Welding shops that join frames, brackets and seat parts in small and medium batches need a floor-standing, six-axis arc welding robot, supplied with its wire feeder and MIG torch. It works between clamps and fixtures, so its torch cable must not catch on them or wind itself up. It runs two shifts a day in spatter, fume and dust, at 0 to 45 °C. Fitters on site must be able to replace a motor, torch or cable.

It is a middle-priced product: cost matters, but a stopped welding line costs the buyer more. The controller and welder stand apart and exist already.

The maker has a general machine shop with grinding, gear cutting, sheet metal, welding and painting. Foundries, forges, moulders, platers and the usual drive and bearing suppliers are within reach.

| Need | Target or limit |
|---|---|
| Yearly volume | 1,500 |
| Reach, base axis to wrist centre | 1,420 mm |
| Payload at the tool face | 10 kg |
| Load moments on axes 4, 5 and 6 | 22, 22 and 9.8 N m |
| Speed, axes moving together | axes 1 to 3: 170°/s; axes 4 to 6: 300°/s |
| Turn at the base; turn of the tool | ±150°; ±200° |
| Repeatability | ±0.1 mm |
| Mass with feeder and torch | 165 kg at most |
| Foot | within 320 mm square; four M16 anchors on a 250 mm square |
| Welding | 350 A at 60 % duty, 1.2 mm wire |
| Running time before overhaul | 12,000 h |
| Supply | 200 V three-phase servo cabinet; weld lead to EN 60974-12; gas hose of 8 mm bore |

# The design

**Design decisions**

1. **What the load asks.** Ten kilograms, torch included, weigh 98 N. The 22 N m limit therefore puts the load's centre within 22 / 98 = 0.22 m of axis 5, and 9.8 N m puts it within 0.10 m of axis 6. The worst static case is the arm stretched level. I estimate 13 kg for the lower arm, 25 kg for the elbow with feeder, and 10 kg for forearm and wrist.
   - Axis 2: 9.81 x (13 x 0.30 + 25 x 0.70 + 10 x 1.0 + 10 x 1.49) = 454 N m.
   - Axis 3: 9.81 x (25 x 0.1 + 10 x 0.4 + 10 x 0.89) = 151 N m.

2. **Torch cable through the arm.** A cable outside the forearm would wind round the wrist as the tool turns ±200°, and would catch on clamps. I run it through a 50 mm bore in axis 4, under a hood beside the forearm, and out through a 38 mm bore in the tool flange. The feeder sits behind the elbow with its outlet on the axis 4 line, so the cable enters straight. The drive's swivel lets it turn with axes 4 and 6; that it doesn't wind up is to be tested.

3. **Splitting the reach.** Axis 2 stands 150 ahead of the base axis, the lower arm is 600 long, and the wrist centre lies 640 ahead of and 200 above axis 3. Reach is 150 + 600 + √(640² + 200²) = 1,420 mm. With axis 2 over the base axis, the links would be 150 longer in all, and the payload alone would add 10 x 9.81 x 0.15 = 15 N m. The lower arm stands on one side. A fork would need a second bearing at each end, while the reducers' main bearings already carry the overhang.

4. **A base that turns round its harness.** A motor on the base axis would push the harness outside. At a radius of 150 it would have to pay out 0.8 m over 300°. Instead the motor stands 105 to the side and drives a 21:84 spur pair and a hollow reducer, 126:1 in all. The harness rises through a 53 bore. Turning the stretched arm at 10 rad/s² asks 10 x (13 x 0.45² + 25 x 0.85² + 10 x 1.15² + 10 x 1.64²) = 610 N m, turret and rotor excluded; the reducer gives 490 rated and 1,225 peak.

5. **Shoulder and elbow drives.** Both motors lie on their axes, behind cycloidal reducers. Axis 2 gives 571 N m against 454, and axis 3 gives 245 against 151. At 0.8 efficiency, the rated torques ask 571 / 119 / 0.8 = 6.0 of the motor's 8 N m, and 245 / 126 / 0.8 = 2.4 of 4 N m.

6. **Wrist motors in the forearm.** Motors behind the elbow would need two drive tubes round the cable bore. Only (80 − 50) / 2 = 15 mm lies between that bore and the bore of the axis 4 bearing, and the output shaft and pipe need it. So both wrist motors lie one behind the other in the forearm, beside the cable. Hypoid gears leave the middle free: 40:1 at axis 4, and 45:1 at axes 5 and 6. A mitre pair turns the hollow flange.

| Axis | Needed | Rated |
|---|---|---|
| 4 | 22 + 8 x 9.81 x 0.07 = 27 N m, as the forearm hangs to one side | 1.27 x 72 x 0.65 = 59 N m |
| 5 | 22 + 9.8 + 2 x 9.81 x 0.06 = 33 N m, as axis 6 reacts on axis 5 and the wrist adds its own weight | 0.64 x 81 x 0.65 = 33.7 N m, taken as 33 |
| 6 | 9.8 N m | 21 N m |

   The crossed roller bearing of axis 4 sees 9.81 x (10 x 0.70 + 10 x 0.24) = 92 N m. On its 100 mm roller circle this counts as 2 x 92 / 0.1 = 1.8 kN; its static rating is 42 kN.

7. **Stops that give way before the castings.** The base stop is a 25 x 20 bar of S355, bolted to the turret. Peak torque puts 1,225 / 0.125 = 9.8 kN on it. With a lever of 51 mm and a section modulus of 1,667 mm³ it sees 300 MPa against a yield of 345, so it holds a stall and bends in a crash. Base and turret are ductile iron, because grey iron could crack at lug and slot. At axis 2, rubber-sleeved posts of 42CrMo4 take (1,029 + 454) / 0.103 = 14.4 kN. That is 14,400 x 31 / 1,008 = 440 MPa at the neck, below the 650 MPa or more at which quenched and tempered bar yields.

8. **Current kept off the arm.** The weld current runs through brass and copper inside the torch. Phenolic laminate, a glass-silicone sleeve and a ceramic ring separate it from outer metal. An acetal plate lifts the feeder off its bracket. The earthed screws through both would clear the feeder's steel case by only 0.3 mm, with the drive's plastic foot alone under their heads. So each stands in an acetal bush, whose wall is 1.1 thick and whose collar puts 2 mm more under the head. Spigots, dowels and a key clock the torch, so a spare neck points the same way. The mount is solid; collisions are sensed from motor current.

9. **Cables and hoses.** One heavy-duty socket behind the base has separate inserts for motor power, brakes and feedback. The axis 1 and 2 phases carry 12 A through 40 A contacts, which I derate to 24 A for a full housing at 45 °C. Weld cable and gas hose run outside along the lower arm, gripped behind each terminal.

**Making 1,500 a year**

- Base and turret: sand-cast ductile iron, then milled.
- Lower arm, forearm, wrist housing and the two covers: gravity die-cast A356. The hollow ones need sand cores, which pressure die casting would crush.
- Elbow casing and wrist gearbox: sand-cast A356, cored for their gear rooms.
- Flat covers, the axis 6 motor bracket and its gear case: milled from aluminium plate, with no casting tool to pay for.
- Shafts and flanges: turned C45, with seal tracks hardened and ground. The axis 6 drive shaft starts as hardened, ground bar.
- Spur gears: hobbed 16MnCr5, case-hardened, with ground bores.
- Guards and brackets: laser-cut sheet, bent where needed.
- Torch: turned brass, aluminium and laminate, with bent copper and stainless tube.
- Feeder bushes: turned acetal.
- Bought: servo motors with brakes and absolute encoders, reducers, lapped hypoid and mitre gears, bearings, seals, wire drive and connectors.

**Assembly**

1. Bolt the base reducer, with its cable pipe, to the base. Add the centre gear, turret and motor.
2. Fit both reducers to the lower arm, then hang the arm on the turret.
3. Build the elbow with its gears and forearm, and bolt it to the axis 3 reducer.
4. Build the wrist on the bench, set its gears with shims, and bolt it on. Fit the axis 6 drive.
5. Add torch and feeder, lay the harness, and close the covers.
6. Fill grease and oil, set the zero marks in line, and run in.

**Service.** The axis 6 motor comes out once the forearm cover and hood are off and the torch cable and its guide tube are drawn out. For the axis 5 motor, the wrist and the axis 6 drive must come off first. The brakes come out with their motors, so the arm would drop once the motor of axis 2 or 3 is off. The manual must therefore open both jobs with a warning: hang the forearm in a sling from the workshop's hoist before either motor is unbolted. The harness is one piece and is replaced whole.

**Check against the brief**

| Target | Verdict |
|---|---|
| Reach | Met: 1,420 mm |
| Payload and moments | Met by calculation for the static load at axes 1 to 4 and 6; to be tested at axis 5, which has no margin left when all its loads add up and needs a higher ratio if its gears fall short of 0.65 |
| Speed | Met: 210, 190 and 210°/s; 400°/s at axis 4; axes 5 and 6 reach 300°/s together |
| Turns | Met: ±170° and ±270° |
| Repeatability | Not shown: mitre backlash alone is 0.04 / 33 x 44 = 0.05 mm at the tip, and that of the axis 1 spur pair, as drawn, 0.24 / 84 / 31.5 x 1,420 = 0.13 mm at the wrist centre. The spur pairs need less backlash, and all axes must be added up, before it is tested |
| Mass | Met by my sum of the pieces: some 148 kg against 165, though over my budget of 140 kg; to be weighed |
| Foot and anchors | Met: 283 mm square, M16 on 250 |
| Welding | To be tested: 350 x √0.6 = 271 A in 50 mm² is 5.4 A/mm² |
| 12,000 h | To be tested. At a steady 22 N m I estimate 16,000 h for the pinion bearings of axis 4 and 24,000 h for those of axis 5. At a steady worst load that falls to about 16,000 x (22 / 27)³ = 8,700 h and 24,000 x (22 / 33)³ = 7,100 h, so the target holds only if such poses are rare. Before release the buyer must be asked for the mix of loads, and the life of these bearings and of the reducers worked out from it |
| 0 to 45 °C, spatter | To be tested |
| Supply connections | Met: 200 V motors, a 13 mm pin to EN 60974-12, a gas hose of 8 mm bore |
| Motor, torch or cable replaced on site | Possible for each, at axes 2 and 3 only with the forearm slung from a hoist; the time for the axis 5 motor is to be tested, as the wrist must come off |
| Volume and price | Processes suit 1,500 a year; not costed, so the price stays open until the parts are quoted |

**Trade-offs and open points**

- Axis 5 also turns the axis 6 pinion. The 6,000 rpm motor limits their sum to 677°/s, so when the two add up, axis 6 has its full 600°/s only while axis 5 stays below 77°/s.
- The harness twists by 170° in 420 mm at the base and 190° in 380 mm at axis 4: about 405 and 500 degrees a metre. Robot cables are usually rated for 180 to 360, and it is worse if only the straight stretches twist. So these stretches must grow or the travel shrink, and then it needs a life test.
- The outer cable loops bend tightly at the ends of axes 2 and 3, and three fixed bends are tighter than usual. They must be laid wider or cleared with the cables' makers.
- The weld cable's rating is unsettled until it is tested warm. If it overheats at 45 °C, a thicker one must replace it.
- The drive's plastic foot, the acetal plate and the bushes keep weld voltage off the feeder's earthed screws. Their insulation is still to be tested.
- With no breakaway mount, a hard crash can bend the neck. The controller must also stop the nozzle short of the robot's own base and turret; those limits aren't in the model yet.

design.py (build123d, millimetres) builds the pieces and their assembly, and ends with product, the parts list, where each made piece names the folder of its shop programs. Its other words: bodies: what moves as one, the first standing still; joins: how the copies of a body hold; joints: a tree, each at 0 in the pose drawn; couples: gears, screws, belts and cables; cables: drawn only; order: each copy with the way it comes from, and how far; show: about six seconds of the product at work; stands: false if it is held, hung or bolted down; mounted: what a wall, door or bench holds; yearly: how many are made in a year; spec: the ratings, loads, sizes and flows of such a product; drives: what moves each axis; tools: tool points with their payload; harnesses: wires and cables with their ends, holds and runs, cut to length; tolerances: datums, sizes and fits that matter, by piece. Part 1 of 5:

FILE: design.py
"""Six-axis arc welding robot with a hollow wrist, 1420 mm reach and 10 kg payload, with its wire feeder and MIG torch."""

import math
from collections import namedtuple
from functools import cache
from itertools import count

from build123d import *


# ---------------------------------------------------------------- axes and pose
J2_HEIGHT, J2_AHEAD, ARM_LENGTH, J4_RISE, FOREARM_LENGTH, FLANGE_AHEAD = 450, 150, 600, 200, 640, 100
POSE = {"J1": 0, "J2": -47, "J3": 34, "J4": 0, "J5": 85, "J6": 0}  # from arm upright and forearm level; + tips forward
TRAVEL = {"J1": (-170, 170), "J2": (-90, 160), "J3": (-200, 90), "J4": (-190, 190), "J5": (-140, 140), "J6": (-270, 270)}

FLOOR = Location()
ARM = Pos(J2_AHEAD, 0, J2_HEIGHT) * Rot(0, POSE["J2"], 0)
ELBOW = ARM * Pos(0, 0, ARM_LENGTH) * Rot(0, POSE["J3"], 0)
FORE = ELBOW * Pos(0, 0, J4_RISE)
WRIST = FORE * Pos(FOREARM_LENGTH, 0, 0) * Rot(0, POSE["J5"], 0)

UP, DOWN, LEFT, RIGHT, FRONT, BACK = (0, 0, 1), (0, 0, -1), (0, 1, 0), (0, -1, 0), (1, 0, 0), (-1, 0, 0)
ORIGIN = (0, 0, 0)

# ---------------------------------------------------------------- shop standards
DRAFT = 1.5
LEAD_IN = 0.5  # chamfer at the mouth of each seat
EDGE = 0.4  # chamfer on turned edges
SLIP = 0.03  # off the diameter of each spigot
GASKET_SHEET, GASKET = 0.5, 0.4  # as cut, and as squeezed in the joint
NIP = 0.2  # each crossed roller bearing stands so far out of its seat, and its retainer clamps it
MARK_DEPTH = 0.7  # the zero marks of two links stand in line when their axis is at 0
SHIM = 0.5  # as drawn; the fitter takes 0.2 to 0.8 to set each mesh
DOWEL_TIGHT, DOWEL_FREE, PIN_TIGHT, PIN_FREE = 3.98, 4.02, 2.98, 3.02
PITCH = {3: 0.5, 4: 0.7, 5: 0.8, 6: 1, 8: 1.25, 10: 1.5, 12: 1.75, 16: 1.5, 24: 1.5, 35: 1.5}
CLEAR = {3: 3.4, 4: 4.5, 5: 5.5, 6: 6.6, 8: 9, 10: 11, 12: 13.5}
COUNTERBORE = {3: 6.5, 4: 8, 5: 10, 6: 11, 10: 18, 12: 20}
ABOVE = (Align.CENTER, Align.CENTER, Align.MIN)


def sin(a):
    return math.sin(math.radians(a))


def cos(a):
    return math.cos(math.radians(a))


def tan(a):
    return math.tan(math.radians(a))


def level(z):
    """Sketch plane for a plan: (x, y)."""
    return Plane.XY.offset(z)


def side(y):
    """Sketch plane for a side view: (x, z)."""
    return Plane.XZ.offset(-y)


def across(x):
    """Sketch plane for a cross-section: (y, z)."""
    return Plane.YZ.offset(x)


def seat(at, way, turn=0):
    """The place of a piece whose z axis stands on a point of a face that looks one way."""
    way = Vector(way).normalized()
    first = Vector(LEFT if abs(way.X) > 0.9 else FRONT)
    return Plane(at, x_dir=first - way * first.dot(way), z_dir=way).location * Rot(0, 0, turn)


def on(place, at):
    return tuple((place * Pos(*at)).position)


def aim(place, way):
    return tuple((place * Pos(*way)).position - place.position)


def spaced(count, first=0):
    return [first + 360 * k / count for k in range(count)]


def ring(at, way, circle, angles):
    return [on(seat(at, way, a), (circle / 2, 0, 0)) for a in angles]


def shift(points, way, by):
    return [tuple(Vector(p) + Vector(way) * by) for p in points]


def box(u0, u1, v0, v1, r=0):
    return [(u0, v0, r), (u1, v0, r), (u1, v1, r), (u0, v1, r)]


def octagon(width, flat, r=0):
    a, b = width / 2, flat / 2
    return [(u, v, r) for u, v in ((a, -b), (a, b), (b, a), (-b, a), (-a, b), (-a, -b), (-b, -a), (b, -a))]


def both_sides(corners):
    """An outline that is symmetric about v = 0, from its upper half."""
    return corners + [(u, -v, r) for u, v, r in corners[::-1] if v]


def neighbours(corners):
    points = [Vector(c[0], c[1]) for c in corners]
    return [(p, (points[k - 1] - p).normalized(), (points[(k + 1) % len(points)] - p).normalized()) for k, p in enumerate(points)]


def sense(corners):
    return math.copysign(1, sum(a[0] * b[1] - a[1] * b[0] for a, b in zip(corners, corners[1:] + corners[:1])))


def inset(corners, by):
    """The outline drawn in all round; the radii stay concentric."""
    drawn = []
    for (p, a, b), corner in zip(neighbours(corners), corners):
        turn = b.cross(a).Z * sense(corners)
        q = p + (a + b) * (by / turn)
        drawn.append((q.X, q.Y, corner[2] and max(corner[2] - math.copysign(1, turn) * by, 0.5)))
    return drawn


def outline(plane, corners):
    """A sketch from corners (u, v, radius)."""
    arcs = []
    for (p, a, b), (_, _, r) in zip(neighbours(corners), corners):
        half = a.get_angle(b) / 2
        arcs.append((p + a * (r / tan(half)), p + (a + b).normalized() * (r / sin(half) - r), p + b * (r / tan(half))) if r else (p, None, p))
    with BuildSketch(plane) as sketch:
        with BuildLine():
            for (start, middle, end), following in zip(arcs, arcs[1:] + arcs[:1]):
                if middle is not None:
                    ThreePointArc(start, middle, end)
                if (following[0] - end).length > 1e-4:
                    Line(end, following[0])
        make_face()
    return sketch.sketch


def prism(view, corners, low, high):
    with BuildPart() as body:
        extrude(outline(view(low), corners), amount=high - low, dir=view(1).origin)
    return body.part


def lofted(view, sections, ruled=True):
    with BuildPart() as body:
        loft([outline(view(at), corners) for at, corners in sections], ruled=ruled)
    return body.part


def drafted(view, corners, low, parting, high, edges=(0, 0)):
    """A cast body that draws off both ways from its parting, with a radius on the rim of each end."""
    with BuildPart() as body:
        add(lofted(view, [(at, inset(corners, abs(at - parting) * tan(DRAFT))) for at in sorted({low, parting, high})]))
        for end, r in zip((0, -1), edges):
            if r:
                fillet(body.faces().sort_by(Axis(ORIGIN, view(1).origin))[end].edges(), r)
    return body.part


def boss(at, way, d, height, edge=0):
    """A round cast boss, with draft."""
    with BuildPart() as body:
        with Locations(seat(at, way)):
            Cone(d / 2, d / 2 - height * tan(DRAFT), height, align=ABOVE)
        if edge:
            fillet(body.edges().filter_by(GeomType.CIRCLE).sort_by(SortBy.RADIUS)[0], edge)
    return body.part


def rod(at, way, d, length):
    with BuildPart() as body:
        with Locations(seat(at, way)):
            Cylinder(d / 2, length, align=ABOVE)
    return body.part


def steps(start, *lands):
    """Points (radius, z) of a stepped diameter: where it starts, then (diameter, where it ends) in turn."""
    starts = [start] + [end for _, end in lands]
    return [(d / 2, z) for (d, end), begin in zip(lands, starts) for z in (begin, end)]


def broken(outside, inside, by=EDGE):
    """The half section of a turned piece, with its square outer edges chamfered."""
    section, points = outside + inside[::-1], []
    for k, (p, a, b) in enumerate(neighbours(section)):
        c = min(by, 0.4 * math.dist(section[k], section[k - 1]), 0.4 * math.dist(section[k], section[(k + 1) % len(section)]))
        points += [p + a * c, p + b * c] if p.X > 0 and c > 0.15 and b.cross(a).Z > 0.9 else [p]
    return [(round(p.X, 3), round(p.Y, 3)) for p in points]


def turned(outside, inside=None, by=EDGE):
    with BuildPart() as body:
        with BuildSketch(Plane.XZ):
            Polygon(*broken(outside, inside or [(0, outside[0][1]), (0, outside[-1][1])], by), align=None)
        revolve(axis=Axis.Z)
    return body.part


# Machined features. way: the way the face looks; at: the mouths of holes, or the floor plane of a pocket.
Cut = namedtuple("Cut", "kind way at size depth cored", defaults=[0])


def faced(way, floor, corners, stock=8):
    return Cut("face", way, floor, corners, stock)


def pocket(way, floor, corners, depth):
    return Cut("pocket", way, floor, corners, depth)


def back_faced(way, floor, corners, room):
    """A seat that looks away from the spindle, reached through a bore in its middle; the cutter's room lies between floor and seat."""
    return Cut("back", way, floor, corners, room)


def bored(way, at, d, depth, cored=0):
    return Cut("bore", way, at, d, depth, cored)


def fitted(way, at, d, depth, cored=0):
    """An H7 seat with a lead-in."""
    return Cut("fit", way, at, d, depth, cored)


def sunk(way, floors, d, height):
    """A counterbore or spot face, given by its floor."""
    return Cut("bore", way, shift(floors, way, height), d, height)


def drilled(way, at, d, depth):
    return Cut("drill", way, at, d, depth)


def reamed(way, at, d, depth):
    return Cut("ream", way, at, d, depth)


def notches(way, z, room, depth, angles):
    """Like pockets round a turned piece, from a shoulder at z toward one end."""
    return [pocket(way, level(z), [(u * cos(a) - v * sin(a), u * sin(a) + v * cos(a), r) for u, v, r in room], depth) for a in angles]


def flats(way, z, width, depth):
    return notches(way, z, box(width / 2, width / 2 + 14, -16, 16, 5.5), depth, spaced(2))


def tapped(way, at, m, depth):
    return Cut("tap", way, at, m, depth)


def zero_mark(way, start, along, length=9):
    return Cut("mark", way, [start, *shift([start], along, length)], length, MARK_DEPTH)


def drill_point(d):
    """Drills over 25 have a flat bottom."""
    return d / 2 * tan(20) * (d <= 25)


def tap_drill(m):
    return round(m - PITCH[m] + 0.001, 1)


def first_drill(cut):
    """Diameter and depth of the drilled hole."""
    if cut.kind == "tap":
        return tap_drill(cut.size), cut.depth + 2 * PITCH[cut.size]
    return (round(cut.size - 0.2, 1), cut.depth + 1) if cut.kind == "ream" else (cut.size, cut.depth)


def hole_section(cut):
    r, depth = cut.size / 2, cut.depth
    wall = [(r + LEAD_IN, 0), (r, -LEAD_IN), (r, -depth)] if cut.kind == "fit" else [(r, 0), (r, -depth)]
    if cut.kind in ("tap", "ream"):
        d, depth = first_drill(cut)
        r = d / 2
        wall += [(r, -cut.depth), (r, -depth)]
    return [(0, -depth - drill_point(2 * r) * (cut.kind in ("drill", "tap", "ream"))), *wall[::-1], (0, 0)]


def cutters(cut):
    if cut.kind == "mark":
        face = Plane(cut.at[0], x_dir=Vector(cut.at[1]) - cut.at[0], z_dir=cut.way)
        return [lofted(face.offset, [(r - cut.depth, box(-r, cut.size + r, -r, r, r)) for r in (0.05, 2)])]
    with BuildPart() as cutter:
        if isinstance(cut.at, Plane):
            extrude(outline(cut.at, cut.size), amount=cut.depth, dir=cut.way)
        else:
            with BuildSketch(Plane.XZ):
                Polygon(*hole_section(cut), align=None)
            revolve(axis=Axis.Z)
    return [cutter.solid()] if isinstance(cut.at, Plane) else [seat(p, cut.way) * cutter.solid() for p in cut.at]


def machine(cuts):
    """Cuts the features from the part being built."""
    if cuts:
        add([solid for cut in cuts for solid in cutters(cut)], mode=Mode.SUBTRACT)


def finished(blank, cuts=()):
    with BuildPart() as piece:
        add(blank)
        machine(cuts)
    return piece.part


# Sheet metal. A flange hangs on the edge from a to b of its panel, to the left of it, and has its own
# coordinates: u along that edge from a, v away from the bend. The inside radius is one thickness.
Panel = namedtuple("Panel", "corners holes flanges windows", defaults=[(), (), ()])
Flange = namedtuple("Flange", "a b angle panel")
Sheet = namedtuple("Sheet", "thickness plane panel")


def panel_sketch(panel):
    with BuildSketch() as flat:
        add(outline(Plane.XY, panel.corners))
        for window in panel.windows:
            add(outline(Plane.XY, window), mode=Mode.SUBTRACT)
        for u, v, d in panel.holes:
            with Locations((u, v)):
                Circle(d / 2, mode=Mode.SUBTRACT)
    return flat.sketch


def hinge_of(flange):
    return Pos(*flange.a) * Rot(0, 0, math.degrees(math.atan2(flange.b[1] - flange.a[1], flange.b[0] - flange.a[0])))


def folded(sheet):
    t, panels = sheet.thickness, [(sheet.plane.location, sheet.panel)]
    with BuildPart() as piece:
        for place, panel in panels:
            extrude(place * panel_sketch(panel), amount=t, dir=aim(place, UP))
            for flange in panel.flanges:
                root, centre = place * hinge_of(flange), 2 * t if flange.angle > 0 else -t
                edge = root * outline(Plane.XZ, box(0, math.dist(flange.a, flange.b), 0, t))
                revolve(edge, Axis(on(root, (0, 0, centre)), aim(root, FRONT if flange.angle > 0 else BACK)), abs(flange.angle))
                panels.append((root * Pos(0, 0, centre) * Rot(flange.angle, 0, 0) * Pos(0, 0, -centre), flange.panel))
    return piece.part


# ---------------------------------------------------------------- drive sizes
Motor = namedtuple("Motor", "width length pilot pilot_depth circle bolt flange shaft shaft_length collar key end_screw")
MAIN_MOTOR = Motor(130, 180, 110, 6, 145, 8, 12, 19, 48, 8, 6, 6)  # J1 and J2
J3_MOTOR = Motor(90, 126, 80, 6, 100, 6, 8, 14, 36, 8, 5, 5)
WRIST_MOTOR = Motor(60, 78, 50, 3, 70, 4, 8, 9, 24, 6, 3, 4)  # J5 and J6
J4_MOTOR = WRIST_MOTOR._replace(length=92)

# Cycloidal reducers of J2 and J3: z = 0 is the case's flange face, and the motor lies toward +z.
Reducer = namedtuple("Reducer", "d flange spigot spigot_depth circle angles carrier out back carrier_circle gear face_ring")
J2_REDUCER = Reducer(159, 21, 135, 28, 147, spaced(16, 11.25), 118, 28, 37, 84, 34, 106.8)
J3_REDUCER = Reducer(133, 22, 110, 24, 122, spaced(10), 94, 29, 33, 66, 26, 82.8)
CARRIER_ANGLES, CARRIER_GRIP, CARRIER_RECESS, CASE_GRIP = spaced(6, 30), 51, 4, 35
J1_CASE_D, J1_SPIGOT, J1_CARRIER_D, J1_CASE_Z = 222, 182, 176, (224, 278)
J1_CASE_CIRCLE, J1_CASE_ANGLES, J1_CARRIER_CIRCLE = 204, (42, 138, 165, 195, 225, 255, 285, 318), 140
REDUCTION = {"J1": 31.5, "J2": 119, "J3": 126, "J4": 40, "J5": 45, "J6": 45}  # reducers and hypoid sets
TEETH = {"J1": (21, 84), "J4": (30, 54), "J5": (20, 36), "J6": (22, 26), "feed": (24, 36)}  # spur stages
J1_MODULE = 2  # the other spur gears are module 1
J1_MOTOR_Y = J1_MODULE * sum(TEETH["J1"]) / 2

# Each hypoid pinion runs in two 7201 B angular contact bearings, back to back. Its lock nut draws their inner rings onto a ground spacer,
# a threaded ring clamps their outer rings in the housing, and a shim sets the pinion's depth. z = 0 is the housing's face.
PINION_D, PINION_SEAT, PINION_BEARING, PINION_TAIL = 12, 32, 10, 13
# Inner spacers are ground this much short. The wrist pinions' long ones match their outer spacers, and give enough under the lock nut.
J4_PRELOAD, HUB_PRELOAD = 0.01, 0.02
RING_THREAD, RING_DEPTH, LOCK_NUT_Z, J4_PINION_SPAN, WRIST_PINION_SPAN = 35, 11, 5, 40, 76
J4_PINION_TIP = 24  # over the teeth
# The ground neck of each wrist pinion runs in an HK1612 needle bearing, 29 from the mesh; its head is 0.2 thinner and passes through.
PINION_NECK, NEEDLE_SEAT, NEEDLE_WIDE, NEEDLE_Z = 16, 22, 12, 93
# Stops: a steel post in a rubber buffer. The neck of a J2 post bears a stall elastically; in an overrun at full speed it bends by some 8 mm
# at 50 kN, which its deep seat in the turret outlasts, and the post is then replaced.
Post = namedtuple("Post", "spigot depth height screw screw_seat head_room")
J2_POST, J3_POST = Post(32, 44, 41, 8, 33, 13.5), Post(20, 24, 25, 10, 14, 17)
BUFFER_D, BUFFER_WALL, POST_ROOT = 30, 4, 2
POST_NECK = BUFFER_D - 2 * BUFFER_WALL - 0.1


def pinion_seat(way, mouths, span):
    return [tapped(way, mouths, RING_THREAD, RING_DEPTH - 2 * PITCH[RING_THREAD]), fitted(way, shift(mouths, way, -RING_DEPTH), PINION_SEAT, span - RING_DEPTH)]


def post_seat(way, mouths, post, thread):
    return [fitted(way, mouths, post.spigot, post.depth), tapped(way, shift(mouths, way, -post.depth), post.screw, thread)]


def motor_bolts(motor, at, way):
    return ring(at, way, motor.circle, spaced(4, 45))


# ---------------------------------------------------------------- base
BASE_SQUARE, BASE_TOP, FOOT, ANCHOR_SQUARE, PANEL_X = 283, 215, 15, 250, -99
J1_STOP, DOG_X, DOG_WIDTH, DOG_Z, LUG_X, LUG_TOP = 171, (-141, -116), 20, (221, 324), (114, 135), 233
PANEL_T = 4
PANEL_FACE = PANEL_X - PANEL_T
SOCKET_AT = (PANEL_FACE, 30, 126)
SOCKET_SCREWS = [(PANEL_FACE - 4, SOCKET_AT[1] + y, SOCKET_AT[2] + z) for z in (-65, 65) for y in (-16, 16)]  # size 24B housing
ANCHORS = [(sx * ANCHOR_SQUARE / 2, sy * ANCHOR_SQUARE / 2, FOOT - 2) for sx in (-1, 1) for sy in (-1, 1)]  # for M16
PANEL_SCREWS = [(PANEL_X, y, z) for y in (-62, 62) for z in (42, 118, 194)]
J1_CARRIER_BOLTS = ring((0, 0, BASE_TOP - CARRIER_RECESS), UP, J1_CARRIER_CIRCLE, spaced(6))
BASE_CUTS = [
    faced(DOWN, level(0), box(-145, 145, -145, 145)),
    faced(UP, level(BASE_TOP), box(-105, LUG_X[0] - 2, -112, 112)),
    fitted(UP, [(0, 0, BASE_TOP)], J1_CARRIER_D, CARRIER_RECESS, 96),
    tapped(UP, J1_CARRIER_BOLTS, 12, 26),
    sunk(UP, ANCHORS, 30, 4),
    drilled(UP, ANCHORS, 18, FOOT),
    faced(BACK, across(PANEL_X), box(-130, 130, 28, 220), 10),
    pocket(BACK, across(PANEL_X + 14), box(-53, 53, 52, 182, 11), 14),
    tapped(BACK, PANEL_SCREWS, 5, 14),
    drilled(BACK, [(PANEL_X, y, z) for _, y, z in SOCKET_SCREWS[2:]], 6, 2),
    *[zero_mark(BACK, (PANEL_X, s * DOG_WIDTH / 2, BASE_TOP), DOWN) for s in (-1, 1)],  # J1, in line with the flanks of the dog
]
PEDESTAL = ((FOOT - 5, -106, 125), (BASE_TOP + 3, -101, 100))  # height, rear, half width


def pedestal(rear, half):
    """Plan of the pedestal: flat behind and at the sides, half round in front."""
    return [(rear, -half, 28), (31 + half, -half, half), (31 + half, half, half), (rear, half, 28)]


@cache
def base_skin():
    h = BASE_SQUARE / 2
    feet = both_sides([(h, h, 16), (62, h, 16), (46, 128, 12), (-46, 128, 12), (-62, h, 16), (-h, h, 16)])
    lug = both_sides([(x, (x * sin(J1_STOP) - DOG_WIDTH / 2) / -cos(J1_STOP), 3) for x in LUG_X])
    with BuildPart() as skin:
        add(lofted(level, [(z, pedestal(rear, half)) for z, rear, half in PEDESTAL]))
        split(bisect_by=Plane((140, 0, FOOT), z_dir=(cos(1), 0, sin(1))), keep=Keep.BOTTOM)  # the arched flat
        add(drafted(level, box(100, 137, -14, 14, 6), 140, 140, BASE_TOP + 3))  # rib under the J1 stop
        add(drafted(level, lug, BASE_TOP, BASE_TOP, LUG_TOP, (0, 1)))
        add(drafted(level, feet, -3, -3, FOOT, (0, 2)))
    return skin.part


@cache
def base_room():
    with BuildPart() as room:
        add(lofted(level, [(-3, pedestal(-88, 117)), (BASE_TOP - 26, pedestal(-88, 94))]))
        fillet(room.faces().sort_by(Axis.Z)[-1].edges(), 10)
        split(bisect_by=Plane((131, 0, 0), z_dir=(cos(5), 0, sin(5))), keep=Keep.BOTTOM)
        add(boss((0, 0, BASE_TOP - 30), UP, 104, 33))
    return room.part


def make_base():
    with BuildPart() as base:
        add(base_skin())
        add(base_room(), mode=Mode.SUBTRACT)
        machine(BASE_CUTS)
    return base.part


# ---------------------------------------------------------------- turret
TURRET_FACE, DECK, J2_CASE_Y, J2_SEAT_Y, WALL_Y = J1_CASE_Z[1], 347, -50, 5, (-30, 45)
J1_MOTOR_AT, J2_MOTOR_AT, J2_CASE_AT = (0, J1_MOTOR_Y, DECK), (J2_AHEAD, J2_SEAT_Y, J2_HEIGHT), (J2_AHEAD, J2_CASE_Y, J2_HEIGHT)
J1_CASE_BOLTS = ring((0, 0, TURRET_FACE + 34), UP, J1_CASE_CIRCLE, J1_CASE_ANGLES)
J2_CASE_BOLTS = shift(ring(J2_CASE_AT, LEFT, J2_REDUCER.circle, J2_REDUCER.angles), LEFT, CASE_GRIP)
BUFFERS = ring((J2_AHEAD, WALL_Y[0] - 1, J2_HEIGHT), RIGHT, 206, (214, 256))
DOG_SCREWS = [(DOG_X[0], 0, z) for z in (292, 314)]
EYE_BOLTS = [(-122, y, 320) for y in (-52, 52)]
LIFTING_SEAT = (210, -12, 533)  # takes a third eye bolt for the crane, so that the robot hangs between its slings
DECK_PADS = [(x, 173, 292) for x in (-54, 54)]
TURRET_COVER_SCREWS = [(x, -44, DECK) for x in (-26, 14)]
WELD_BRACKET_SCREWS = [(x, -126, 292) for x in (-54, 54)]
DECK_CLAMP_SCREW = (-20, 169, 318)
J1_GREASE_IN, J1_GREASE_OUT = (0, DECK_CLAMP_SCREW[1], 311), (-82, 0, 324)
J2_GREASE_ANGLE = 67.5  # between two bolts of the case; the grease passes through the reducer and leaves at the arm's plugs
J2_GREASE_IN = ring(shift([J2_MOTOR_AT], LEFT, 1)[0], LEFT, 168, [J2_GREASE_ANGLE])[0]
CENTRE_BEARING_Z, PIPE_SEAL_Z = 316, 329
J2_SEAT_HALF = MAIN_MOTOR.width / 2 + 0.7  # the motor's seat stays inside the counterbores of the case's bolts
TURRET_CUTS = [
    faced(DOWN, level(TURRET_FACE), box(-145, 130, -132, 178), 12),
    fitted(DOWN, [(0, 0, TURRET_FACE)], J1_SPIGOT, 10, 164),
    bored(DOWN, [(0, 0, TURRET_FACE + 10)], 178, 26, 150),
    bored(DOWN, [(0, 0, TURRET_FACE + 32)], 156, 4, 60),
    fitted(DOWN, [(0, 0, CENTRE_BEARING_Z - 2)], 100, 12, 60),
    bored(DOWN, [(0, 0, CENTRE_BEARING_Z + 10)], 93, 2, 60),
    fitted(DOWN, [(0, 0, PIPE_SEAL_Z - 1)], 80, 9, 60),
    pocket(UP, level(DECK), [(-88, -88, 11), (34, -88, 11), (34, 65, 0), (92, 65, 11), (92, 188, 11), (-88, 188, 11)], 8),
    sunk(UP, [(42, 54, DECK), (54, 62, DECK)], 40, 8),
    fitted(UP, [J1_MOTOR_AT], MAIN_MOTOR.pilot, 7),
    bored(UP, shift([J1_MOTOR_AT], DOWN, 7), 50, 52),
    tapped(UP, motor_bolts(MAIN_MOTOR, J1_MOTOR_AT, UP), 8, 16),
    sunk(UP, J1_CASE_BOLTS, COUNTERBORE[10], 36),
    drilled(UP, J1_CASE_BOLTS, CLEAR[10], 35),
    sunk(UP, EYE_BOLTS, 28, 5),
    tapped(UP, EYE_BOLTS, 10, 20),
    sunk(UP, [LIFTING_SEAT], 48, 4),
    tapped(UP, [LIFTING_SEAT], 10, 20),
    zero_mark(UP, (J2_AHEAD, J2_CASE_Y, J2_HEIGHT + 79.3), LEFT),  # J2
    tapped(UP, TURRET_COVER_SCREWS, 6, 12),
    sunk(UP, [J1_GREASE_OUT], 17, 4),
    tapped(UP, [J1_GREASE_OUT], 10, 13),
    bored(RIGHT, shift([J2_CASE_AT], RIGHT, 4), 166, 4, 112),
    sunk(RIGHT, BUFFERS, 44, 4),
    fitted(RIGHT, [J2_CASE_AT], J2_REDUCER.spigot, 30, 112),
    bored(RIGHT, shift([J2_CASE_AT], LEFT, 30), 124, 10, 96),
    *post_seat(RIGHT, BUFFERS, J2_POST, 15),
    sunk(RIGHT, WELD_BRACKET_SCREWS, 50, 4),
    tapped(RIGHT, WELD_BRACKET_SCREWS, 8, 14),
    pocket(LEFT, side(J2_SEAT_Y), box(J2_AHEAD - J2_SEAT_HALF, J2_AHEAD + J2_SEAT_HALF, J2_HEIGHT - J2_SEAT_HALF, J2_HEIGHT + J2_SEAT_HALF, 11), 8),
    fitted(LEFT, [J2_MOTOR_AT], MAIN_MOTOR.pilot, 16, 96),
    tapped(LEFT, motor_bolts(MAIN_MOTOR, J2_MOTOR_AT, LEFT), 8, 16),
    sunk(LEFT, [DECK_CLAMP_SCREW], 44, 3),
    tapped(LEFT, [DECK_CLAMP_SCREW], 5, 9),
    sunk(LEFT, [J1_GREASE_IN], 24, 3),
    tapped(LEFT, [J1_GREASE_IN], 10, 12),
    drilled(LEFT, [J1_GREASE_IN], 8, 42),
    sunk(LEFT, [J2_GREASE_IN], 18, 4),
    tapped(LEFT, [J2_GREASE_IN], 10, 18),
    sunk(LEFT, DECK_PADS, 44, 4),
    tapped(LEFT, DECK_PADS, 8, 14),
    sunk(LEFT, J2_CASE_BOLTS, COUNTERBORE[6], 62),
    drilled(RIGHT, shift(J2_CASE_BOLTS, RIGHT, CASE_GRIP), CLEAR[6], CASE_GRIP + 1),
    pocket(BACK, across(DOG_X[1]), box(-DOG_WIDTH / 2 - 0.05, DOG_WIDTH / 2 + 0.05, 262, 340, 9), 27),
    tapped(BACK, [(DOG_X[1], y, z) for _, y, z in DOG_SCREWS], 8, 18),
]


@cache
def turret_skin():
    wall = [(65, 284, 8), (156, 284, 14), (232, 385, 24), (232, 532, 26), (69, 532, 26)]
    recess = [(79, 332, 14), (176, 332, 14), (222, 380, 14), (222, 522, 16), (79, 522, 16)]
    with BuildPart() as skin:
        add(turned([(125, 266), (125, 298), (113, 328)]))  # plate over the J1 reducer
        add(drafted(side, box(-140, 140, 273, 327), -140, 0, 140), mode=Mode.INTERSECT)
        with BuildPart() as deck:  # gear case and J1 motor seat
            add(prism(level, [(-73, -73, 73), (73, -73, 73), (73, 180, 0), (-73, 180, 0)], 260, 360))
            add(drafted(side, box(-72, 72, 272.5, 354, 5), -80, 0, 171, (0, 3)), mode=Mode.INTERSECT)
        add(drafted(side, box(-141, -90, 274, 324, 8), -74, 0, 74, (5, 5)))  # lifting lug
        for x, _, _ in WELD_BRACKET_SCREWS:
            add(drafted(side, box(x - 20, x + 20, 273.5, 310, 9), -128, 0, 128, (2, 2)))  # equipment pads
            add(drafted(side, box(x - 14, x + 14, 279, 305, 7), 160, 160, 175, (0, 1)))
        add(drafted(side, wall, WALL_Y[0], 0, WALL_Y[1], (6, 4)))
        add(drafted(side, [(45, 320, 6), (90, 320, 6), (90, 500, 6), (72, 500, 6), (45, 410, 20)], -28, 0, 26, (4, 4)))
        add(boss((J2_AHEAD, -20, J2_HEIGHT), RIGHT, 160, 33))
        behind = [boss((x, 0, z), LEFT, 56, 34, 3) for x, _, z in BUFFERS]  # carry the deep seats of the stop posts
        for x, _, z in BUFFERS:
            add(boss((x, 0, z), RIGHT, 56, 27, 3))
            add(boss((x, -20, z), RIGHT, 42, 14))
        add(behind[0])
        add(drafted(side, recess, J2_SEAT_Y + 3, 50, 50, (4, 0)), mode=Mode.SUBTRACT)
        add(behind[1])
        add(boss((BUFFERS[0][0], 0, BUFFERS[0][2]), LEFT, 39, 17))  # walls the rear post's seat off from the motor's recess
        add(drafted(side, box(LIFTING_SEAT[0] - 16, LIFTING_SEAT[0] + 16, 510, LIFTING_SEAT[2] + 3, 5), -28, 0, 4))  # pad for the eye bolt
    return skin.part


@cache
def turret_rooms():
    with BuildPart() as gear_room:
        add(turned(steps(262, (170, 311), (66, 360)), by=3))
        for x in (-47, 47):  # lightening pockets under the motor seat
            add(prism(level, box(x - 14, x + 14, 114, 146, 8), 262, 334))
    with BuildPart() as reducer_room:
        with Locations(seat(J2_CASE_AT, LEFT)):
            add(turned(steps(-8, (118, 37), (102, 64)), by=2))
        with Locations(seat(J2_CASE_AT, LEFT, J2_GREASE_ANGLE)):
            add(prism(level, box(40, 90, -5.5, 5.5, 5), 29, 41))  # grease way
    return gear_room.part, reducer_room.part


def make_turret():
    with BuildPart() as turret:
        add(turret_skin())
        add(turret_rooms(), mode=Mode.SUBTRACT)
        machine(TURRET_CUTS)
    return turret.part


DOG_CUTS = [drilled(BACK, DOG_SCREWS, CLEAR[8], 26)]


def make_stop_dog():
    return finished(prism(level, box(*DOG_X, -DOG_WIDTH / 2, DOG_WIDTH / 2), *DOG_Z), DOG_CUTS)


# ---------------------------------------------------------------- lower arm
J3_CASE_Y = -85
HUB2_Y, HUB3_Y = J2_CASE_Y - J2_REDUCER.out + CARRIER_RECESS, J3_CASE_Y - J3_REDUCER.out + CARRIER_RECESS
ARM_INNER, ARM_OUTER, HUB2_FACE, CHANNEL_FLOOR, ARM_LEAN, ARM_WALL = -124, -203, -137, -166, 12, 7
ARM_BOW = [(-76, -100, 0), (-76, 95, 40), (ARM_INNER, 205, 60), (ARM_INNER, 465, 60), (-112, 520, 60), (-112, 700, 0)]  # inner face: y, z
ARM_BACK = [(-137, 700, 0), (ARM_OUTER - 1, 545, 30), (ARM_OUTER - 1, 195, 30), (HUB2_FACE, 0, 60), (HUB2_FACE, -100, 0)]
CORE_HOLES = (161, 300, 440)
ARM_COVER_SCREWS = [(x, ARM_OUTER, z) for z in (207, 515) for x in (-28, 28)]
ARM_SPARE_HOLES = [(x, ARM_OUTER, z) for z in (223, 499) for x in (-28, 28)]  # for further cable clamps
J2_LUG_Y, J3_LUG_Y = -56, -96
J2_PLUGS, J3_PLUG = [(x, HUB2_FACE + 2, 0) for x in (-40, 40)], (0, -172, ARM_LENGTH)
J2_CARRIER_BOLTS = ring((0, HUB2_Y - CARRIER_RECESS, 0), LEFT, J2_REDUCER.carrier_circle, CARRIER_ANGLES)
J3_CARRIER_BOLTS = ring((0, HUB3_Y - CARRIER_RECESS, ARM_LENGTH), LEFT, J3_REDUCER.carrier_circle, CARRIER_ANGLES)
ARM_CUTS = [
    faced(RIGHT, side(ARM_OUTER), box(-42, 42, 186, 554), 3),
    tapped(RIGHT, ARM_COVER_SCREWS + ARM_SPARE_HOLES, 6, 14),
    sunk(RIGHT, J2_PLUGS, 26, 10),
    sunk(RIGHT, [J3_PLUG], 24, 16),
    tapped(RIGHT, J2_PLUGS + [J3_PLUG], 10, 14),
    drilled(RIGHT, J2_PLUGS + [J3_PLUG], 8, 66),  # grease ways
    faced(LEFT, side(HUB2_Y), box(-70, 70, -70, 70), 4),
    faced(LEFT, side(HUB3_Y), box(-58, 58, ARM_LENGTH - 58, ARM_LENGTH + 58), 4),
    fitted(LEFT, [(0, HUB2_Y, 0)], J2_REDUCER.carrier, CARRIER_RECESS),
    fitted(LEFT, [(0, HUB3_Y, ARM_LENGTH)], J3_REDUCER.carrier, CARRIER_RECESS),
    pocket(LEFT, side(HUB2_Y - CARRIER_RECESS - 2), box(-46, 46, -5, 5, 4), 2),  # leads the old grease from the reducer's bore to the plugs
    tapped(LEFT, J2_CARRIER_BOLTS + J3_CARRIER_BOLTS, 10, 22),
    zero_mark(LEFT, (0, J2_LUG_Y, 90), UP),  # J2
    zero_mark(LEFT, (0, J3_LUG_Y, ARM_LENGTH - 79), DOWN),  # J3
]


def arm_flanks(wall=0):
    """The arm's outline, leaning in from the inner face outward."""
    half = [(82, -82, 82), (82, 70, 150), (66, 205, 200), (66, 470, 200), (78, 565, 150), (78, ARM_LENGTH + 78, 78)]
    plan = half + [(-x, z, r) for x, z, r in half[::-1]]
    return lofted(side, [(y, inset(plan, wall + (-76 - y) * tan(ARM_LEAN))) for y in (-70, -210)])


def crescent(inner, outer, half, z, way):
    """Outline of a stop lug about the axis at height z."""
    reach = 1 / cos(half / 2)
    points = [(inner, -half, 7), (inner * reach, -half / 2, inner / 2), (inner * reach, half / 2, inner / 2), (inner, half, 7),
              (outer, half, 7), (outer * reach, half / 2, outer / 2), (outer * reach, -half / 2, outer / 2), (outer, -half, 7)]
    return [(r * sin(a), z + way * r * cos(a), corner) for r, a, corner in points]


@cache
def arm_skin():
    channel = [(48, 20, 0), (48, 92, 30), (20, 190, 60), (20, 556, 30), (-90, 590, 0), (-90, 548, 0), (-20, 526, 8), (-20, 190, 60), (-48, 92, 30), (-48, 20, 0)]
    with BuildPart() as skin:
        add(arm_flanks())
        add(prism(across, [(0, -100, 0), (0, 700, 0)] + ARM_BACK, -100, 100), mode=Mode.INTERSECT)
        back = Shell([f for f in skin.faces() if f.normal_at().Y < -0.8])
        fillet([e for e in back.edges() if abs(e.tangent_at().X) < 0.999 or e.geom_type != GeomType.LINE], 7)
        add(prism(across, ARM_BOW + [(0, 700, 0), (0, -100, 0)], -100, 100), mode=Mode.SUBTRACT)
        add(boss((0, -82, 0), LEFT, 136, 10))
        add(boss((0, -118, ARM_LENGTH), LEFT, 112, 10))
        add(drafted(side, crescent(87, 118, 24, 0, 1), -95, -95, J2_LUG_Y, (0, 3)))  # J2 stop lug
        add(drafted(side, crescent(76, 102, 24, ARM_LENGTH, -1), -122, -122, J3_LUG_Y, (0, 3)))  # J3 stop lug
        add(drafted(side, channel, -210, -210, CHANNEL_FLOOR), mode=Mode.SUBTRACT)
        with Locations(seat((0, HUB2_FACE - 0.5, 4), RIGHT)):
            Cone(60, 70, 45, align=ABOVE, mode=Mode.SUBTRACT)  # scoop over the J2 hub
        for x in (-82, 82):  # clamping notches
            add(drafted(side, box(x - 17, x + 17, 48, 72, 6), -190, -190, -112), mode=Mode.SUBTRACT)
    return skin.part


@cache
def arm_room():
    inner, floor = ARM_INNER - ARM_WALL, CHANNEL_FLOOR + 6
    section = [(-92, -90, 0), (-92, 62, 5), (-83, 70, 5), (-83, 93, 20), (inner, 203, 40), (inner, 530, 10), (-127, 545, 10), (-127, 655, 0),
               (-149, 655, 0), (floor, 628, 10), (floor, 84, 6), (HUB2_FACE + ARM_WALL, 72, 6), (HUB2_FACE + ARM_WALL, -90, 0)]
    with BuildPart() as room:
        add(arm_flanks(ARM_WALL))
        add(prism(across, section, -100, 100), mode=Mode.INTERSECT)
        for x, _, z in J2_PLUGS + [J3_PLUG]:
            add(rod((x, -90, z), RIGHT, 24, 100), mode=Mode.SUBTRACT)
        for at in J2_CARRIER_BOLTS + J3_CARRIER_BOLTS:
            add(boss(at, RIGHT, 22, 31), mode=Mode.SUBTRACT)
        for x in (-82, 82):
            add(prism(side, box(x - 24, x + 24, 41, 79, 10), -200, -70), mode=Mode.SUBTRACT)
        for z in CORE_HOLES:
            add(rod((0, -140, z), LEFT, 46, 55))
    return room.part


def make_lower_arm():
    with BuildPart() as arm:
        add(arm_skin())
        add(arm_room(), mode=Mode.SUBTRACT)
        machine(ARM_CUTS)
    return arm.part


# ---------------------------------------------------------------- elbow casing
CASING_BACK, CASING_FRONT, CASING_PARTING, J3_SEAT_Y, GEAR_BOX_Z, FEEDER_SEAT = 78, 183, -35, -25, 68, 78
BACK_COVER_T, GEAR_PLATE_T = 10, 10
GEAR_PLATE_Z = GEAR_BOX_Z - GASKET - GEAR_PLATE_T
J3_CASE_AT, J3_MOTOR_AT = (0, J3_CASE_Y, 0), (0, J3_SEAT_Y, 0)
J3_CASE_BOLTS = shift(ring(J3_CASE_AT, LEFT, J3_REDUCER.circle, J3_REDUCER.angles), LEFT, CASE_GRIP)
J4_BEARING_X, J4_RETAINER_CIRCLE, J4_MESH, J4_MARK_Y = 150, 130, 128, -43
J4_PINION_AT = (111, 36, 87)  # the mouth of its seat
J4_MOTOR_AT = ring((*J4_PINION_AT[:2], GEAR_PLATE_Z - GASKET), UP, sum(TEETH["J4"]), [J4_MESH])[0]
J4_GEAR_ROOM = [(80, 5, 30), (142, 5, 30), (142, 60, 24), (100, 89, 18), (65, 89, 18), (65, 55, 18)]
J4_MOTOR_SCREWS = motor_bolts(J4_MOTOR, J4_MOTOR_AT, DOWN)  # three pass through the gear plate and clamp its corner to the casing
J4_BLIND_SCREW = J4_MOTOR_SCREWS.pop(0)  # oil stands above this one
J3_BUFFER_ANGLE = 35  # the arm's lug meets it at both ends of the travel
J3_BUFFER = ring(J3_CASE_AT, RIGHT, 178, [J3_BUFFER_ANGLE])[0]
J3_GREASE_IN = (0, -42, -69)  # the grease passes through the reducer and leaves at the arm's plug
CASING_PAD = [(91, 101, J4_RISE + z) for z in (-28, 18)]  # equipment seat
J4_RETAINER_SCREWS = ring((J4_BEARING_X, 0, J4_RISE), BACK, J4_RETAINER_CIRCLE, spaced(8, 22.5))
BACK_COVER_SCREWS = ring((CASING_BACK, 0, J4_RISE), FRONT, 166, (22, 67, 114, 157, 202, 240, 306, 338))
GEAR_PLATE_SCREWS = [(x, y, GEAR_BOX_Z) for x, y in ((169, -33), (169, 38), (134, 93), (63, 12), (97, -3), (136, -3))]
GEAR_PLATE_DOWELS = [(x, y, GEAR_BOX_Z) for x, y in ((155, -20), (150, 70))]
FEEDER_SEAT_SCREWS = [(x, y, FEEDER_SEAT) for x in (-34, 38) for y in (-68, -40)]
ELBOW_CLAMP_SCREW = (102, -70, 82)
WEB_CLAMP_SCREW = (119.5, -50, 28)
WEB_HOLES, SEAT_BOSSES = [(100, -68, 56), (78, -68, 14)], [(x, -24, 69) for x in (-38, 12)]  # for further equipment
J4_COVER_SCREWS = [(x, 104, 78) for x in (68, 122)]
J4_SIGHT = (124, 97, J4_RISE + 18)
HEAD = [(y, J4_RISE + z, 7) for y, z in ((-88, -34), (-48, -82), (62, -79), (100, -36), (100, 36), (40, 88), (-38, 90), (-88, 38))]
NOSE = [(y, J4_RISE + z, 7) for y, z in ((-75, -28), (-40, -70), (34, -68), (68, -30), (68, 33), (30, 66), (-38, 68), (-75, 30))]

CASING_CUTS = [
    faced(BACK, across(CASING_BACK), box(-92, 104, 112, 294), 8),
    bored(BACK, [(CASING_BACK, 0, J4_RISE)], 150, J4_BEARING_X + NIP - CASING_BACK, 130),
    bored(BACK, [(CASING_BACK, 0, J4_RISE)], 155.6, 1.6, 130),  # seat of the back cover's O-ring
    bored(BACK, [(J4_BEARING_X - 4, 0, J4_RISE)], 136, 4 + NIP, 90),
    fitted(BACK, [(J4_BEARING_X + NIP, 0, J4_RISE)], 120, 16 - NIP, 90),
    bored(BACK, [(J4_BEARING_X + 16, 0, J4_RISE)], 104, 6, 90),
    tapped(BACK, shift(J4_RETAINER_SCREWS, FRONT, NIP), 5, 12),
    tapped(BACK, BACK_COVER_SCREWS, 5, 12),
    faced(FRONT, across(CASING_FRONT), box(-82, 76, 124, 274), 8),
    fitted(FRONT, [(CASING_FRONT, 0, J4_RISE)], 110, 12.5, 90),
    sunk(FRONT, [WEB_CLAMP_SCREW], 42, 3),
    tapped(FRONT, [WEB_CLAMP_SCREW], 5, 8),
    zero_mark(FRONT, (CASING_FRONT, J4_MARK_Y, J4_RISE + 50), UP),  # J4
    faced(RIGHT, side(J3_CASE_Y), box(-72, 92, -72, 72), 4),
    fitted(RIGHT, [J3_CASE_AT], J3_REDUCER.spigot, 26, 88),
    bored(RIGHT, shift([J3_CASE_AT], LEFT, 26), 100, 10, 68),
    *post_seat(RIGHT, [J3_BUFFER], J3_POST, 20),
    sunk(RIGHT, [ELBOW_CLAMP_SCREW], 26, 4),
    tapped(RIGHT, [ELBOW_CLAMP_SCREW], 5, 10),
    tapped(RIGHT, WEB_HOLES, 5, 10),
    sunk(LEFT, SEAT_BOSSES, 18, 3),
    tapped(LEFT, SEAT_BOSSES, 6, 8),
    sunk(LEFT, [J3_MOTOR_AT], 120, 4),
    fitted(LEFT, [J3_MOTOR_AT], J3_MOTOR.pilot, 8, 68),
    tapped(LEFT, motor_bolts(J3_MOTOR, J3_MOTOR_AT, LEFT), 6, 14),
    sunk(LEFT, J3_CASE_BOLTS, COUNTERBORE[6], 29),
    drilled(LEFT, J3_CASE_BOLTS, CLEAR[6], CASE_GRIP + 1),
    sunk(LEFT, J4_COVER_SCREWS, 22, 3),
    tapped(LEFT, J4_COVER_SCREWS, 5, 10),
    sunk(LEFT, [J4_SIGHT], 26, 5),
    tapped(LEFT, [J4_SIGHT], 16, 10),
    drilled(LEFT, [J4_SIGHT], 10, 32),
    pocket(LEFT, side(CASING_PAD[0][1]), box(78, 104, J4_RISE - 42, J4_RISE + 32, 9), 3),
    tapped(LEFT, CASING_PAD, 6, 10),
    pocket(DOWN, level(GEAR_BOX_Z), [(40, 3, 11), (87, -13, 11), (138, -13, 0), (138, -58, 11), (194, -58, 11), (194, 118, 11), (40, 118, 11)], 11),
    pocket(DOWN, level(J4_PINION_AT[2]), J4_GEAR_ROOM, J4_PINION_AT[2] - GEAR_BOX_Z),
    *pinion_seat(DOWN, [J4_PINION_AT], J4_PINION_SPAN),
    bored(DOWN, shift([J4_PINION_AT], UP, J4_PINION_SPAN), J4_PINION_TIP + 2, 24),
    tapped(DOWN, [(x, y, GEAR_BOX_Z) for x, y, _ in J4_MOTOR_SCREWS], 4, 13),
    sunk(DOWN, [J3_GREASE_IN], 18, 4),
    tapped(DOWN, [J3_GREASE_IN], 10, 12),
    drilled(DOWN, [J3_GREASE_IN], 8, 34),
    zero_mark(DOWN, (0, J3_CASE_Y, -70.3), LEFT),  # J3
    tapped(DOWN, GEAR_PLATE_SCREWS, 5, 12),
    reamed(DOWN, GEAR_PLATE_DOWELS, DOWEL_TIGHT, 6),
    pocket(UP, level(FEEDER_SEAT), box(-64, 50, -98, -14, 11), 22),
    tapped(UP, FEEDER_SEAT_SCREWS, 6, 12),
]


@cache
def casing_skin():
    web = [(30, -56, 8), (62, -46, 10), (122, 12, 12), (122, 101, 8), (54, 101, 14), (30, 50, 8)]
    with BuildPart() as skin:
        add(lofted(across, [(68, HEAD), (140, HEAD), (190, NOSE)]))
        add(drafted(side, box(72, 189, 100, 300), -100, CASING_PARTING, 110), mode=Mode.INTERSECT)
        add(drafted(side, box(81, 166, 90, 150, 14), -46, CASING_PARTING, 66, (8, 8)))  # neck
        with BuildPart() as gear_box:
            add(drafted(side, box(50, 182, 59, 105, 8), -45, CASING_PARTING, 103, (3, 3)))
            split(bisect_by=Plane((181, 45, 0), z_dir=(cos(34), sin(34), 0)), keep=Keep.BOTTOM)
        add(drafted(side, web, -68, CASING_PARTING, -31, (5, 2)))
        add(drafted(side, box(-50, 50, 20, 81, 7), -83, CASING_PARTING, -27, (3, 3)))  # feeder seat
        add(boss((0, CASING_PARTING, 0), RIGHT, 143, 53))
        add(boss((0, CASING_PARTING, 0), LEFT, 143, 13))
        add(boss(shift([ELBOW_CLAMP_SCREW], LEFT, 8)[0], RIGHT, 22, 10))
        with Locations(seat(J3_CASE_AT, RIGHT, J3_BUFFER_ANGLE)):
            add(drafted(level, box(40, 108, -19, 19, 19), -25, -25, 3))  # buffer seat
        add(drafted(side, box(81, 101, J4_RISE - 38, J4_RISE + 28, 8), 90, 90, 103, (0, 1)))  # equipment seat
        for at in shift(J4_COVER_SCREWS, RIGHT, 6):
            add(boss(at, LEFT, 18, 8))
        for at in shift(SEAT_BOSSES, RIGHT, 6):
            add(boss(at, LEFT, 16, 8))
    return skin.part


@cache
def casing_rooms():
    with BuildPart() as oil_room:
        with Locations(seat((0, 0, J4_RISE), FRONT)):
            add(turned(steps(66, (140, J4_BEARING_X - 3), (96, 195)), by=3))
        add(prism(level, box(92, 140, -34, -10, 8), 76, 150))  # sump
        add(rod((*J4_PINION_AT[:2], 55), UP, 22, 95))
        add(prism(level, inset(J4_GEAR_ROOM, 3), 55, J4_PINION_AT[2] - 3))
    with BuildPart() as reducer_room:
        with Locations(seat(J3_CASE_AT, LEFT)):
            add(turned(steps(-8, (94, 33), (74, 68)), by=2))
    return oil_room.part, reducer_room.part


def make_elbow_casing():
    with BuildPart() as casing:
        add(casing_skin())
        add(casing_rooms(), mode=Mode.SUBTRACT)
        machine(CASING_CUTS)
    return casing.part


# ---------------------------------------------------------------- forearm and its cover
ROOT, BAND, WRIST_FACE, HALF_HEIGHT, BEAM_INNER, BEAM_OUTER = 184, 467, 488, 50, -20, -120
SEAM_Y, SEAM_SLANT = -47, 10  # the cover's seam, at the root
SEAM_WAY = (-sin(SEAM_SLANT), -cos(SEAM_SLANT), 0)
SEAM = seat((ROOT, SEAM_Y, 0), SEAM_WAY)
J4_BORE, J4_BOLT_CIRCLE, J4_BOLT_ANGLES = 50, 67, spaced(8, 22.5)
J4_PIPE_D, J4_PIPE_RING, J4_PIPE_END = 55, 191, 194.5
J5_PINION_AT, J6_PINION_AT = WRIST_PINIONS = (WRIST_FACE, -90, -24), (WRIST_FACE, -93, 24)
J5_MESH, J6_MESH, J5_SEAT_X, J6_SEAT_X, J6_BRACKET = 29, -45, 458, 319, 14
J5_MOTOR_AT = ring((J5_SEAT_X, *J5_PINION_AT[1:]), FRONT, sum(TEETH["J5"]), [J5_MESH])[0]
J6_MOTOR_AT = ring((J6_SEAT_X, *J6_PINION_AT[1:]), FRONT, sum(TEETH["J6"]), [J6_MESH])[0]
J5_MOTOR_SCREWS = shift(motor_bolts(WRIST_MOTOR, J5_MOTOR_AT, FRONT), FRONT, 9)
J5_MOTOR_SCREWS.pop(1)  # the J6 shaft passes this corner
# The J5 motor's seat takes its whole flange, and is faced in the set-up that bores its pilot
J5_SEAT_PLAN = [(J5_MOTOR_AT[1] + y, J5_MOTOR_AT[2] + z, r) for y, z, r in box(-36.5, 36.5, -32.5, 32.5, 20.5)]
J5_SEAT_ROOM, FRONT_WALL_BORE = 6, WRIST_FACE - J5_SEAT_X + 4
BRACKET_FLOOR = -30
J6_BRACKET_SCREWS = [(J6_SEAT_X + J6_BRACKET / 2, BEAM_INNER - 4, z) for z in (-25, -4)]
J6_BRACKET_DOWELS = [(J6_SEAT_X + J6_BRACKET / 2, BRACKET_FLOOR, z) for z in (-15, 6)]  # keep the drive shaft in line with its pinion
# Under the hood the root is a closed tube past the cable window, and its top and bottom run on as gussets
TUBE_END, GUSSET_END = 262, 400
GUIDE_D, GUIDE_WALL, GUIDE_X = 26, 1.5, (62, 400)  # the tube that keeps the torch cable apart from the wrist's wiring
GUIDE_SCREWS = [(x, -GUIDE_D / 2 - 2, -GUIDE_D / 2 - 8) for x in (282, 370)]
J5_GREASE_IN, J5_GREASE_OUT = (472, BEAM_INNER - 1, -10), (478, -88, -HALF_HEIGHT)  # of the spur gears' room
FOREARM_COVER_SCREWS = [on(SEAM, (u, v, 0)) for u in (48, 106, 181, 234) for v in (-46, 46)]
GEARBOX_SCREWS = [(WRIST_FACE, y, s * z) for y, z in ((-27, 20), (-44, 43.5)) for s in (-1, 1)]
GEARBOX_BACK_SCREW = (BAND, -111, 3)
GEARBOX_DOWELS = [(WRIST_FACE, -30, 0), (WRIST_FACE, -112, 14)]
HOOD_SCREWS = [(x, -32, s * HALF_HEIGHT) for s in (-1, 1) for x in (235, 310, 395)]
FOREARM_CLAMP_SCREWS = [(346, BRACKET_FLOOR, 16), (262, BRACKET_FLOOR, -18)]
FOREARM_CUTS = [
    faced(BACK, across(ROOT), box(-66, 48, -52, 52), 6),
    fitted(BACK, [(ROOT, 0, 0)], 80, 3, 40),
    fitted(BACK, [(ROOT + 3, 0, 0)], J4_PIPE_D, 8, 40),
    bored(BACK, [(ROOT + 11, 0, 0)], J4_BORE, 14, 40),
    tapped(BACK, ring((ROOT + 3, 0, 0), FRONT, J4_BOLT_CIRCLE, J4_BOLT_ANGLES), 6, 15),
    pocket(RIGHT, side(-96.5), box(BAND - 24, BAND, -64, 64, 11), 26),
    pocket(SEAM_WAY, Plane(SEAM), box(-14, (BAND - ROOT) / cos(SEAM_SLANT), -64, 64, 11), 5),
    tapped(SEAM_WAY, FOREARM_COVER_SCREWS, 4, 10),
    pocket(RIGHT, side(BRACKET_FLOOR), box(J6_SEAT_X - 10, J6_SEAT_X + 24, -40, 26, 10), 4),
    sunk(RIGHT, FOREARM_CLAMP_SCREWS, 26, 4),
    tapped(RIGHT, FOREARM_CLAMP_SCREWS, 5, 12),
    sunk(LEFT, J6_BRACKET_SCREWS, COUNTERBORE[5], 5),
    drilled(LEFT, J6_BRACKET_SCREWS, CLEAR[5], 7),
    reamed(LEFT, shift(J6_BRACKET_DOWELS, LEFT, 11), 4.98, 12),
    sunk(LEFT, GUIDE_SCREWS, 22, 3),
    tapped(LEFT, GUIDE_SCREWS, 5, 14),
    sunk(LEFT, [J5_GREASE_IN], 11, 2),
    tapped(LEFT, [J5_GREASE_IN], 5, 8),
    drilled(LEFT, [J5_GREASE_IN], 4, 21),
    faced(FRONT, across(WRIST_FACE), box(-122, -18, -52, 52), 6),
    bored(FRONT, [J5_PINION_AT], 41, 16),
    bored(FRONT, shift([J5_PINION_AT], BACK, 16), 17, 3.5),
    bored(FRONT, [J6_PINION_AT], 21, FRONT_WALL_BORE),
    fitted(FRONT, [(WRIST_FACE, *J5_MOTOR_AT[1:])], WRIST_MOTOR.pilot, FRONT_WALL_BORE),
    back_faced(FRONT, across(J5_SEAT_X - J5_SEAT_ROOM), J5_SEAT_PLAN, J5_SEAT_ROOM),
    sunk(FRONT, J5_MOTOR_SCREWS, COUNTERBORE[4], 21),
    drilled(FRONT, J5_MOTOR_SCREWS, CLEAR[4], 10),
    tapped(FRONT, GEARBOX_SCREWS, 5, 12),
    reamed(FRONT, GEARBOX_DOWELS, DOWEL_TIGHT, 6),
    drilled(FRONT, [(WRIST_FACE, *GEARBOX_BACK_SCREW[1:])], CLEAR[5], 22),
    tapped(DOWN, HOOD_SCREWS[:3], 4, 10),
    tapped(UP, HOOD_SCREWS[3:], 4, 10),
    tapped(DOWN, [J5_GREASE_OUT], 5, 8),
    zero_mark(UP, (ROOT, J4_MARK_Y, HALF_HEIGHT), FRONT),  # J4
]


def beam(outer, inner, outer_bevel=(16, 22), inner_bevel=(3, 3), r=(8, 2)):
    """Section of the forearm: crowned flanks, bevelled toward the flat top and bottom."""
    h = HALF_HEIGHT
    return both_sides([(inner, 0, 0), (inner - 1, h - inner_bevel[1], r[1]), (inner - 1 - inner_bevel[0], h, r[1]),
                       (outer + outer_bevel[0], h, r[0]), (outer + 1, h - outer_bevel[1], 2 * r[0]), (outer, 0, 0)])


@cache
def forearm_skin():
    plan = [(ROOT - 4, 60, 0), (ROOT - 4, SEAM_Y - 3, 0), (BAND - 4, -100, 3), (BAND - 4, -130, 0), (WRIST_FACE + 4, -130, 0), (WRIST_FACE + 4, 60, 0)]
    brace = [(ROOT - 20, -60, 0), (GUSSET_END, -60, 0), (GUSSET_END, -15, 3), (TUBE_END, 8, 3), (TUBE_END, 60, 0), (ROOT - 20, 60, 0)]
    with BuildPart() as skin:
        add(prism(across, beam(-50, 43, (3, 3), (30, 30), (1, 10)), ROOT - 6, GUSSET_END + 6))  # root flange, tube and gussets
        add(drafted(level, brace, -60, 0, 60), mode=Mode.INTERSECT)
        add(prism(across, beam(BEAM_OUTER, BEAM_INNER), ROOT - 6, WRIST_FACE + 6))
        add(drafted(level, plan, -60, 0, 60), mode=Mode.INTERSECT)
    return skin.part


@cache
def forearm_room():
    with BuildPart() as room:
        add(prism(across, both_sides([(BEAM_INNER + 0.5, 42, 3), (10, 42, 4), (36, 16, 6)]), ROOT + 24, GUSSET_END + 4))  # the torch cable's tunnel
        for at in shift(GUIDE_SCREWS, LEFT, 1.5):
            add(rod(at, RIGHT, 18, 8), mode=Mode.SUBTRACT)
        add(prism(side, box(ROOT + 24, J5_SEAT_X - 2, -42, 42, 4), -135, BEAM_INNER - 7))
        add(prism(side, box(J6_SEAT_X - 2, J6_SEAT_X + 16, -34, 16, 4), BRACKET_FLOOR - 2, BEAM_INNER), mode=Mode.SUBTRACT)
        for at in shift(FOREARM_CLAMP_SCREWS, RIGHT, 2):
            add(rod(at, LEFT, 20, 12), mode=Mode.SUBTRACT)
        add(rod((ROOT - 12, 0, 0), FRONT, 44, 48))
        add(prism(side, box(ROOT + 24, ROOT + 54, -22, 34, 6), -40, -10))  # cable window
    return room.part


def make_forearm():
    with BuildPart() as forearm:
        add(forearm_skin())
        add(forearm_room(), mode=Mode.SUBTRACT)
        machine(FOREARM_CUTS)
    return forearm.part


COVER_WALL, COVER_LUG = 3, 8
COVER_ROWS = [(180, -70), (215, -105), (250, -117), (290, -120), (335, -121), (380, -121), (425, -120), (474, -120)]  # x, crown
FOREARM_COVER_SEATS = shift(FOREARM_COVER_SCREWS, SEAM_WAY, COVER_LUG)
FOREARM_COVER_CUTS = [
    faced(aim(SEAM, DOWN), Plane(SEAM), box(-4, 300, -54, 54), 3),
    faced(FRONT, across(BAND - 1), box(-124, -92, -54, 54), 10),
    sunk(SEAM_WAY, FOREARM_COVER_SEATS, 9, 60),
    drilled(SEAM_WAY, FOREARM_COVER_SEATS, CLEAR[4], COVER_LUG + 1),
]


def cover_dome(wall):
    sections = []
    for x, crown in COVER_ROWS:
        rim = SEAM_Y - (x - ROOT) * tan(SEAM_SLANT) + 6
        lean = (rim - crown - 16) * tan(DRAFT)
        half = [(rim + 2 * wall, HALF_HEIGHT, 0), (crown + 15, HALF_HEIGHT - lean, 20), (crown + 1.5, 28, 40), (crown, 0, 200)]
        sections.append((x, inset(both_sides(half), wall)))
    return lofted(across, sections, ruled=False)


@cache
def forearm_cover_skin():
    with BuildPart() as skin:
        add(cover_dome(0))
        split(bisect_by=Plane(SEAM).offset(-1.5))
        split(bisect_by=Plane((ROOT + 1, SEAM_Y, 0), z_dir=(cos(3), sin(3), 0)))
        split(bisect_by=Plane((BAND + 4, -96, 0), z_dir=(-cos(3), sin(3), 0)))
    return skin.part


@cache
def forearm_cover_room():
    with BuildPart() as room:
        add(cover_dome(COVER_WALL + 0.5))
        split(bisect_by=Plane((ROOT + 6, SEAM_Y, 0), z_dir=(cos(3), sin(3), 0)))
        split(bisect_by=Plane((BAND + 0.5, -96, 0), z_dir=(-cos(3), sin(3), 0)))
        for x, y, z in FOREARM_COVER_SCREWS:
            with Locations(seat((x - 3, y + 8, z + math.copysign(5, z)), RIGHT)):
                Cone(11.5, 14, 80, align=ABOVE, mode=Mode.SUBTRACT)  # screw bosses
    return room.part


def make_forearm_cover():
    with BuildPart() as cover:
        add(forearm_cover_skin())
        add(forearm_cover_room(), mode=Mode.SUBTRACT)
        machine(FOREARM_COVER_CUTS)
    return cover.part


# ---------------------------------------------------------------- wrist castings
X5 = FOREARM_LENGTH
GEARBOX_INNER, GEARBOX_OUTER, NOSE_R, J5_BEARING_Y, GEARBOX_FLANGE = -53, -106, 56, -71, 15
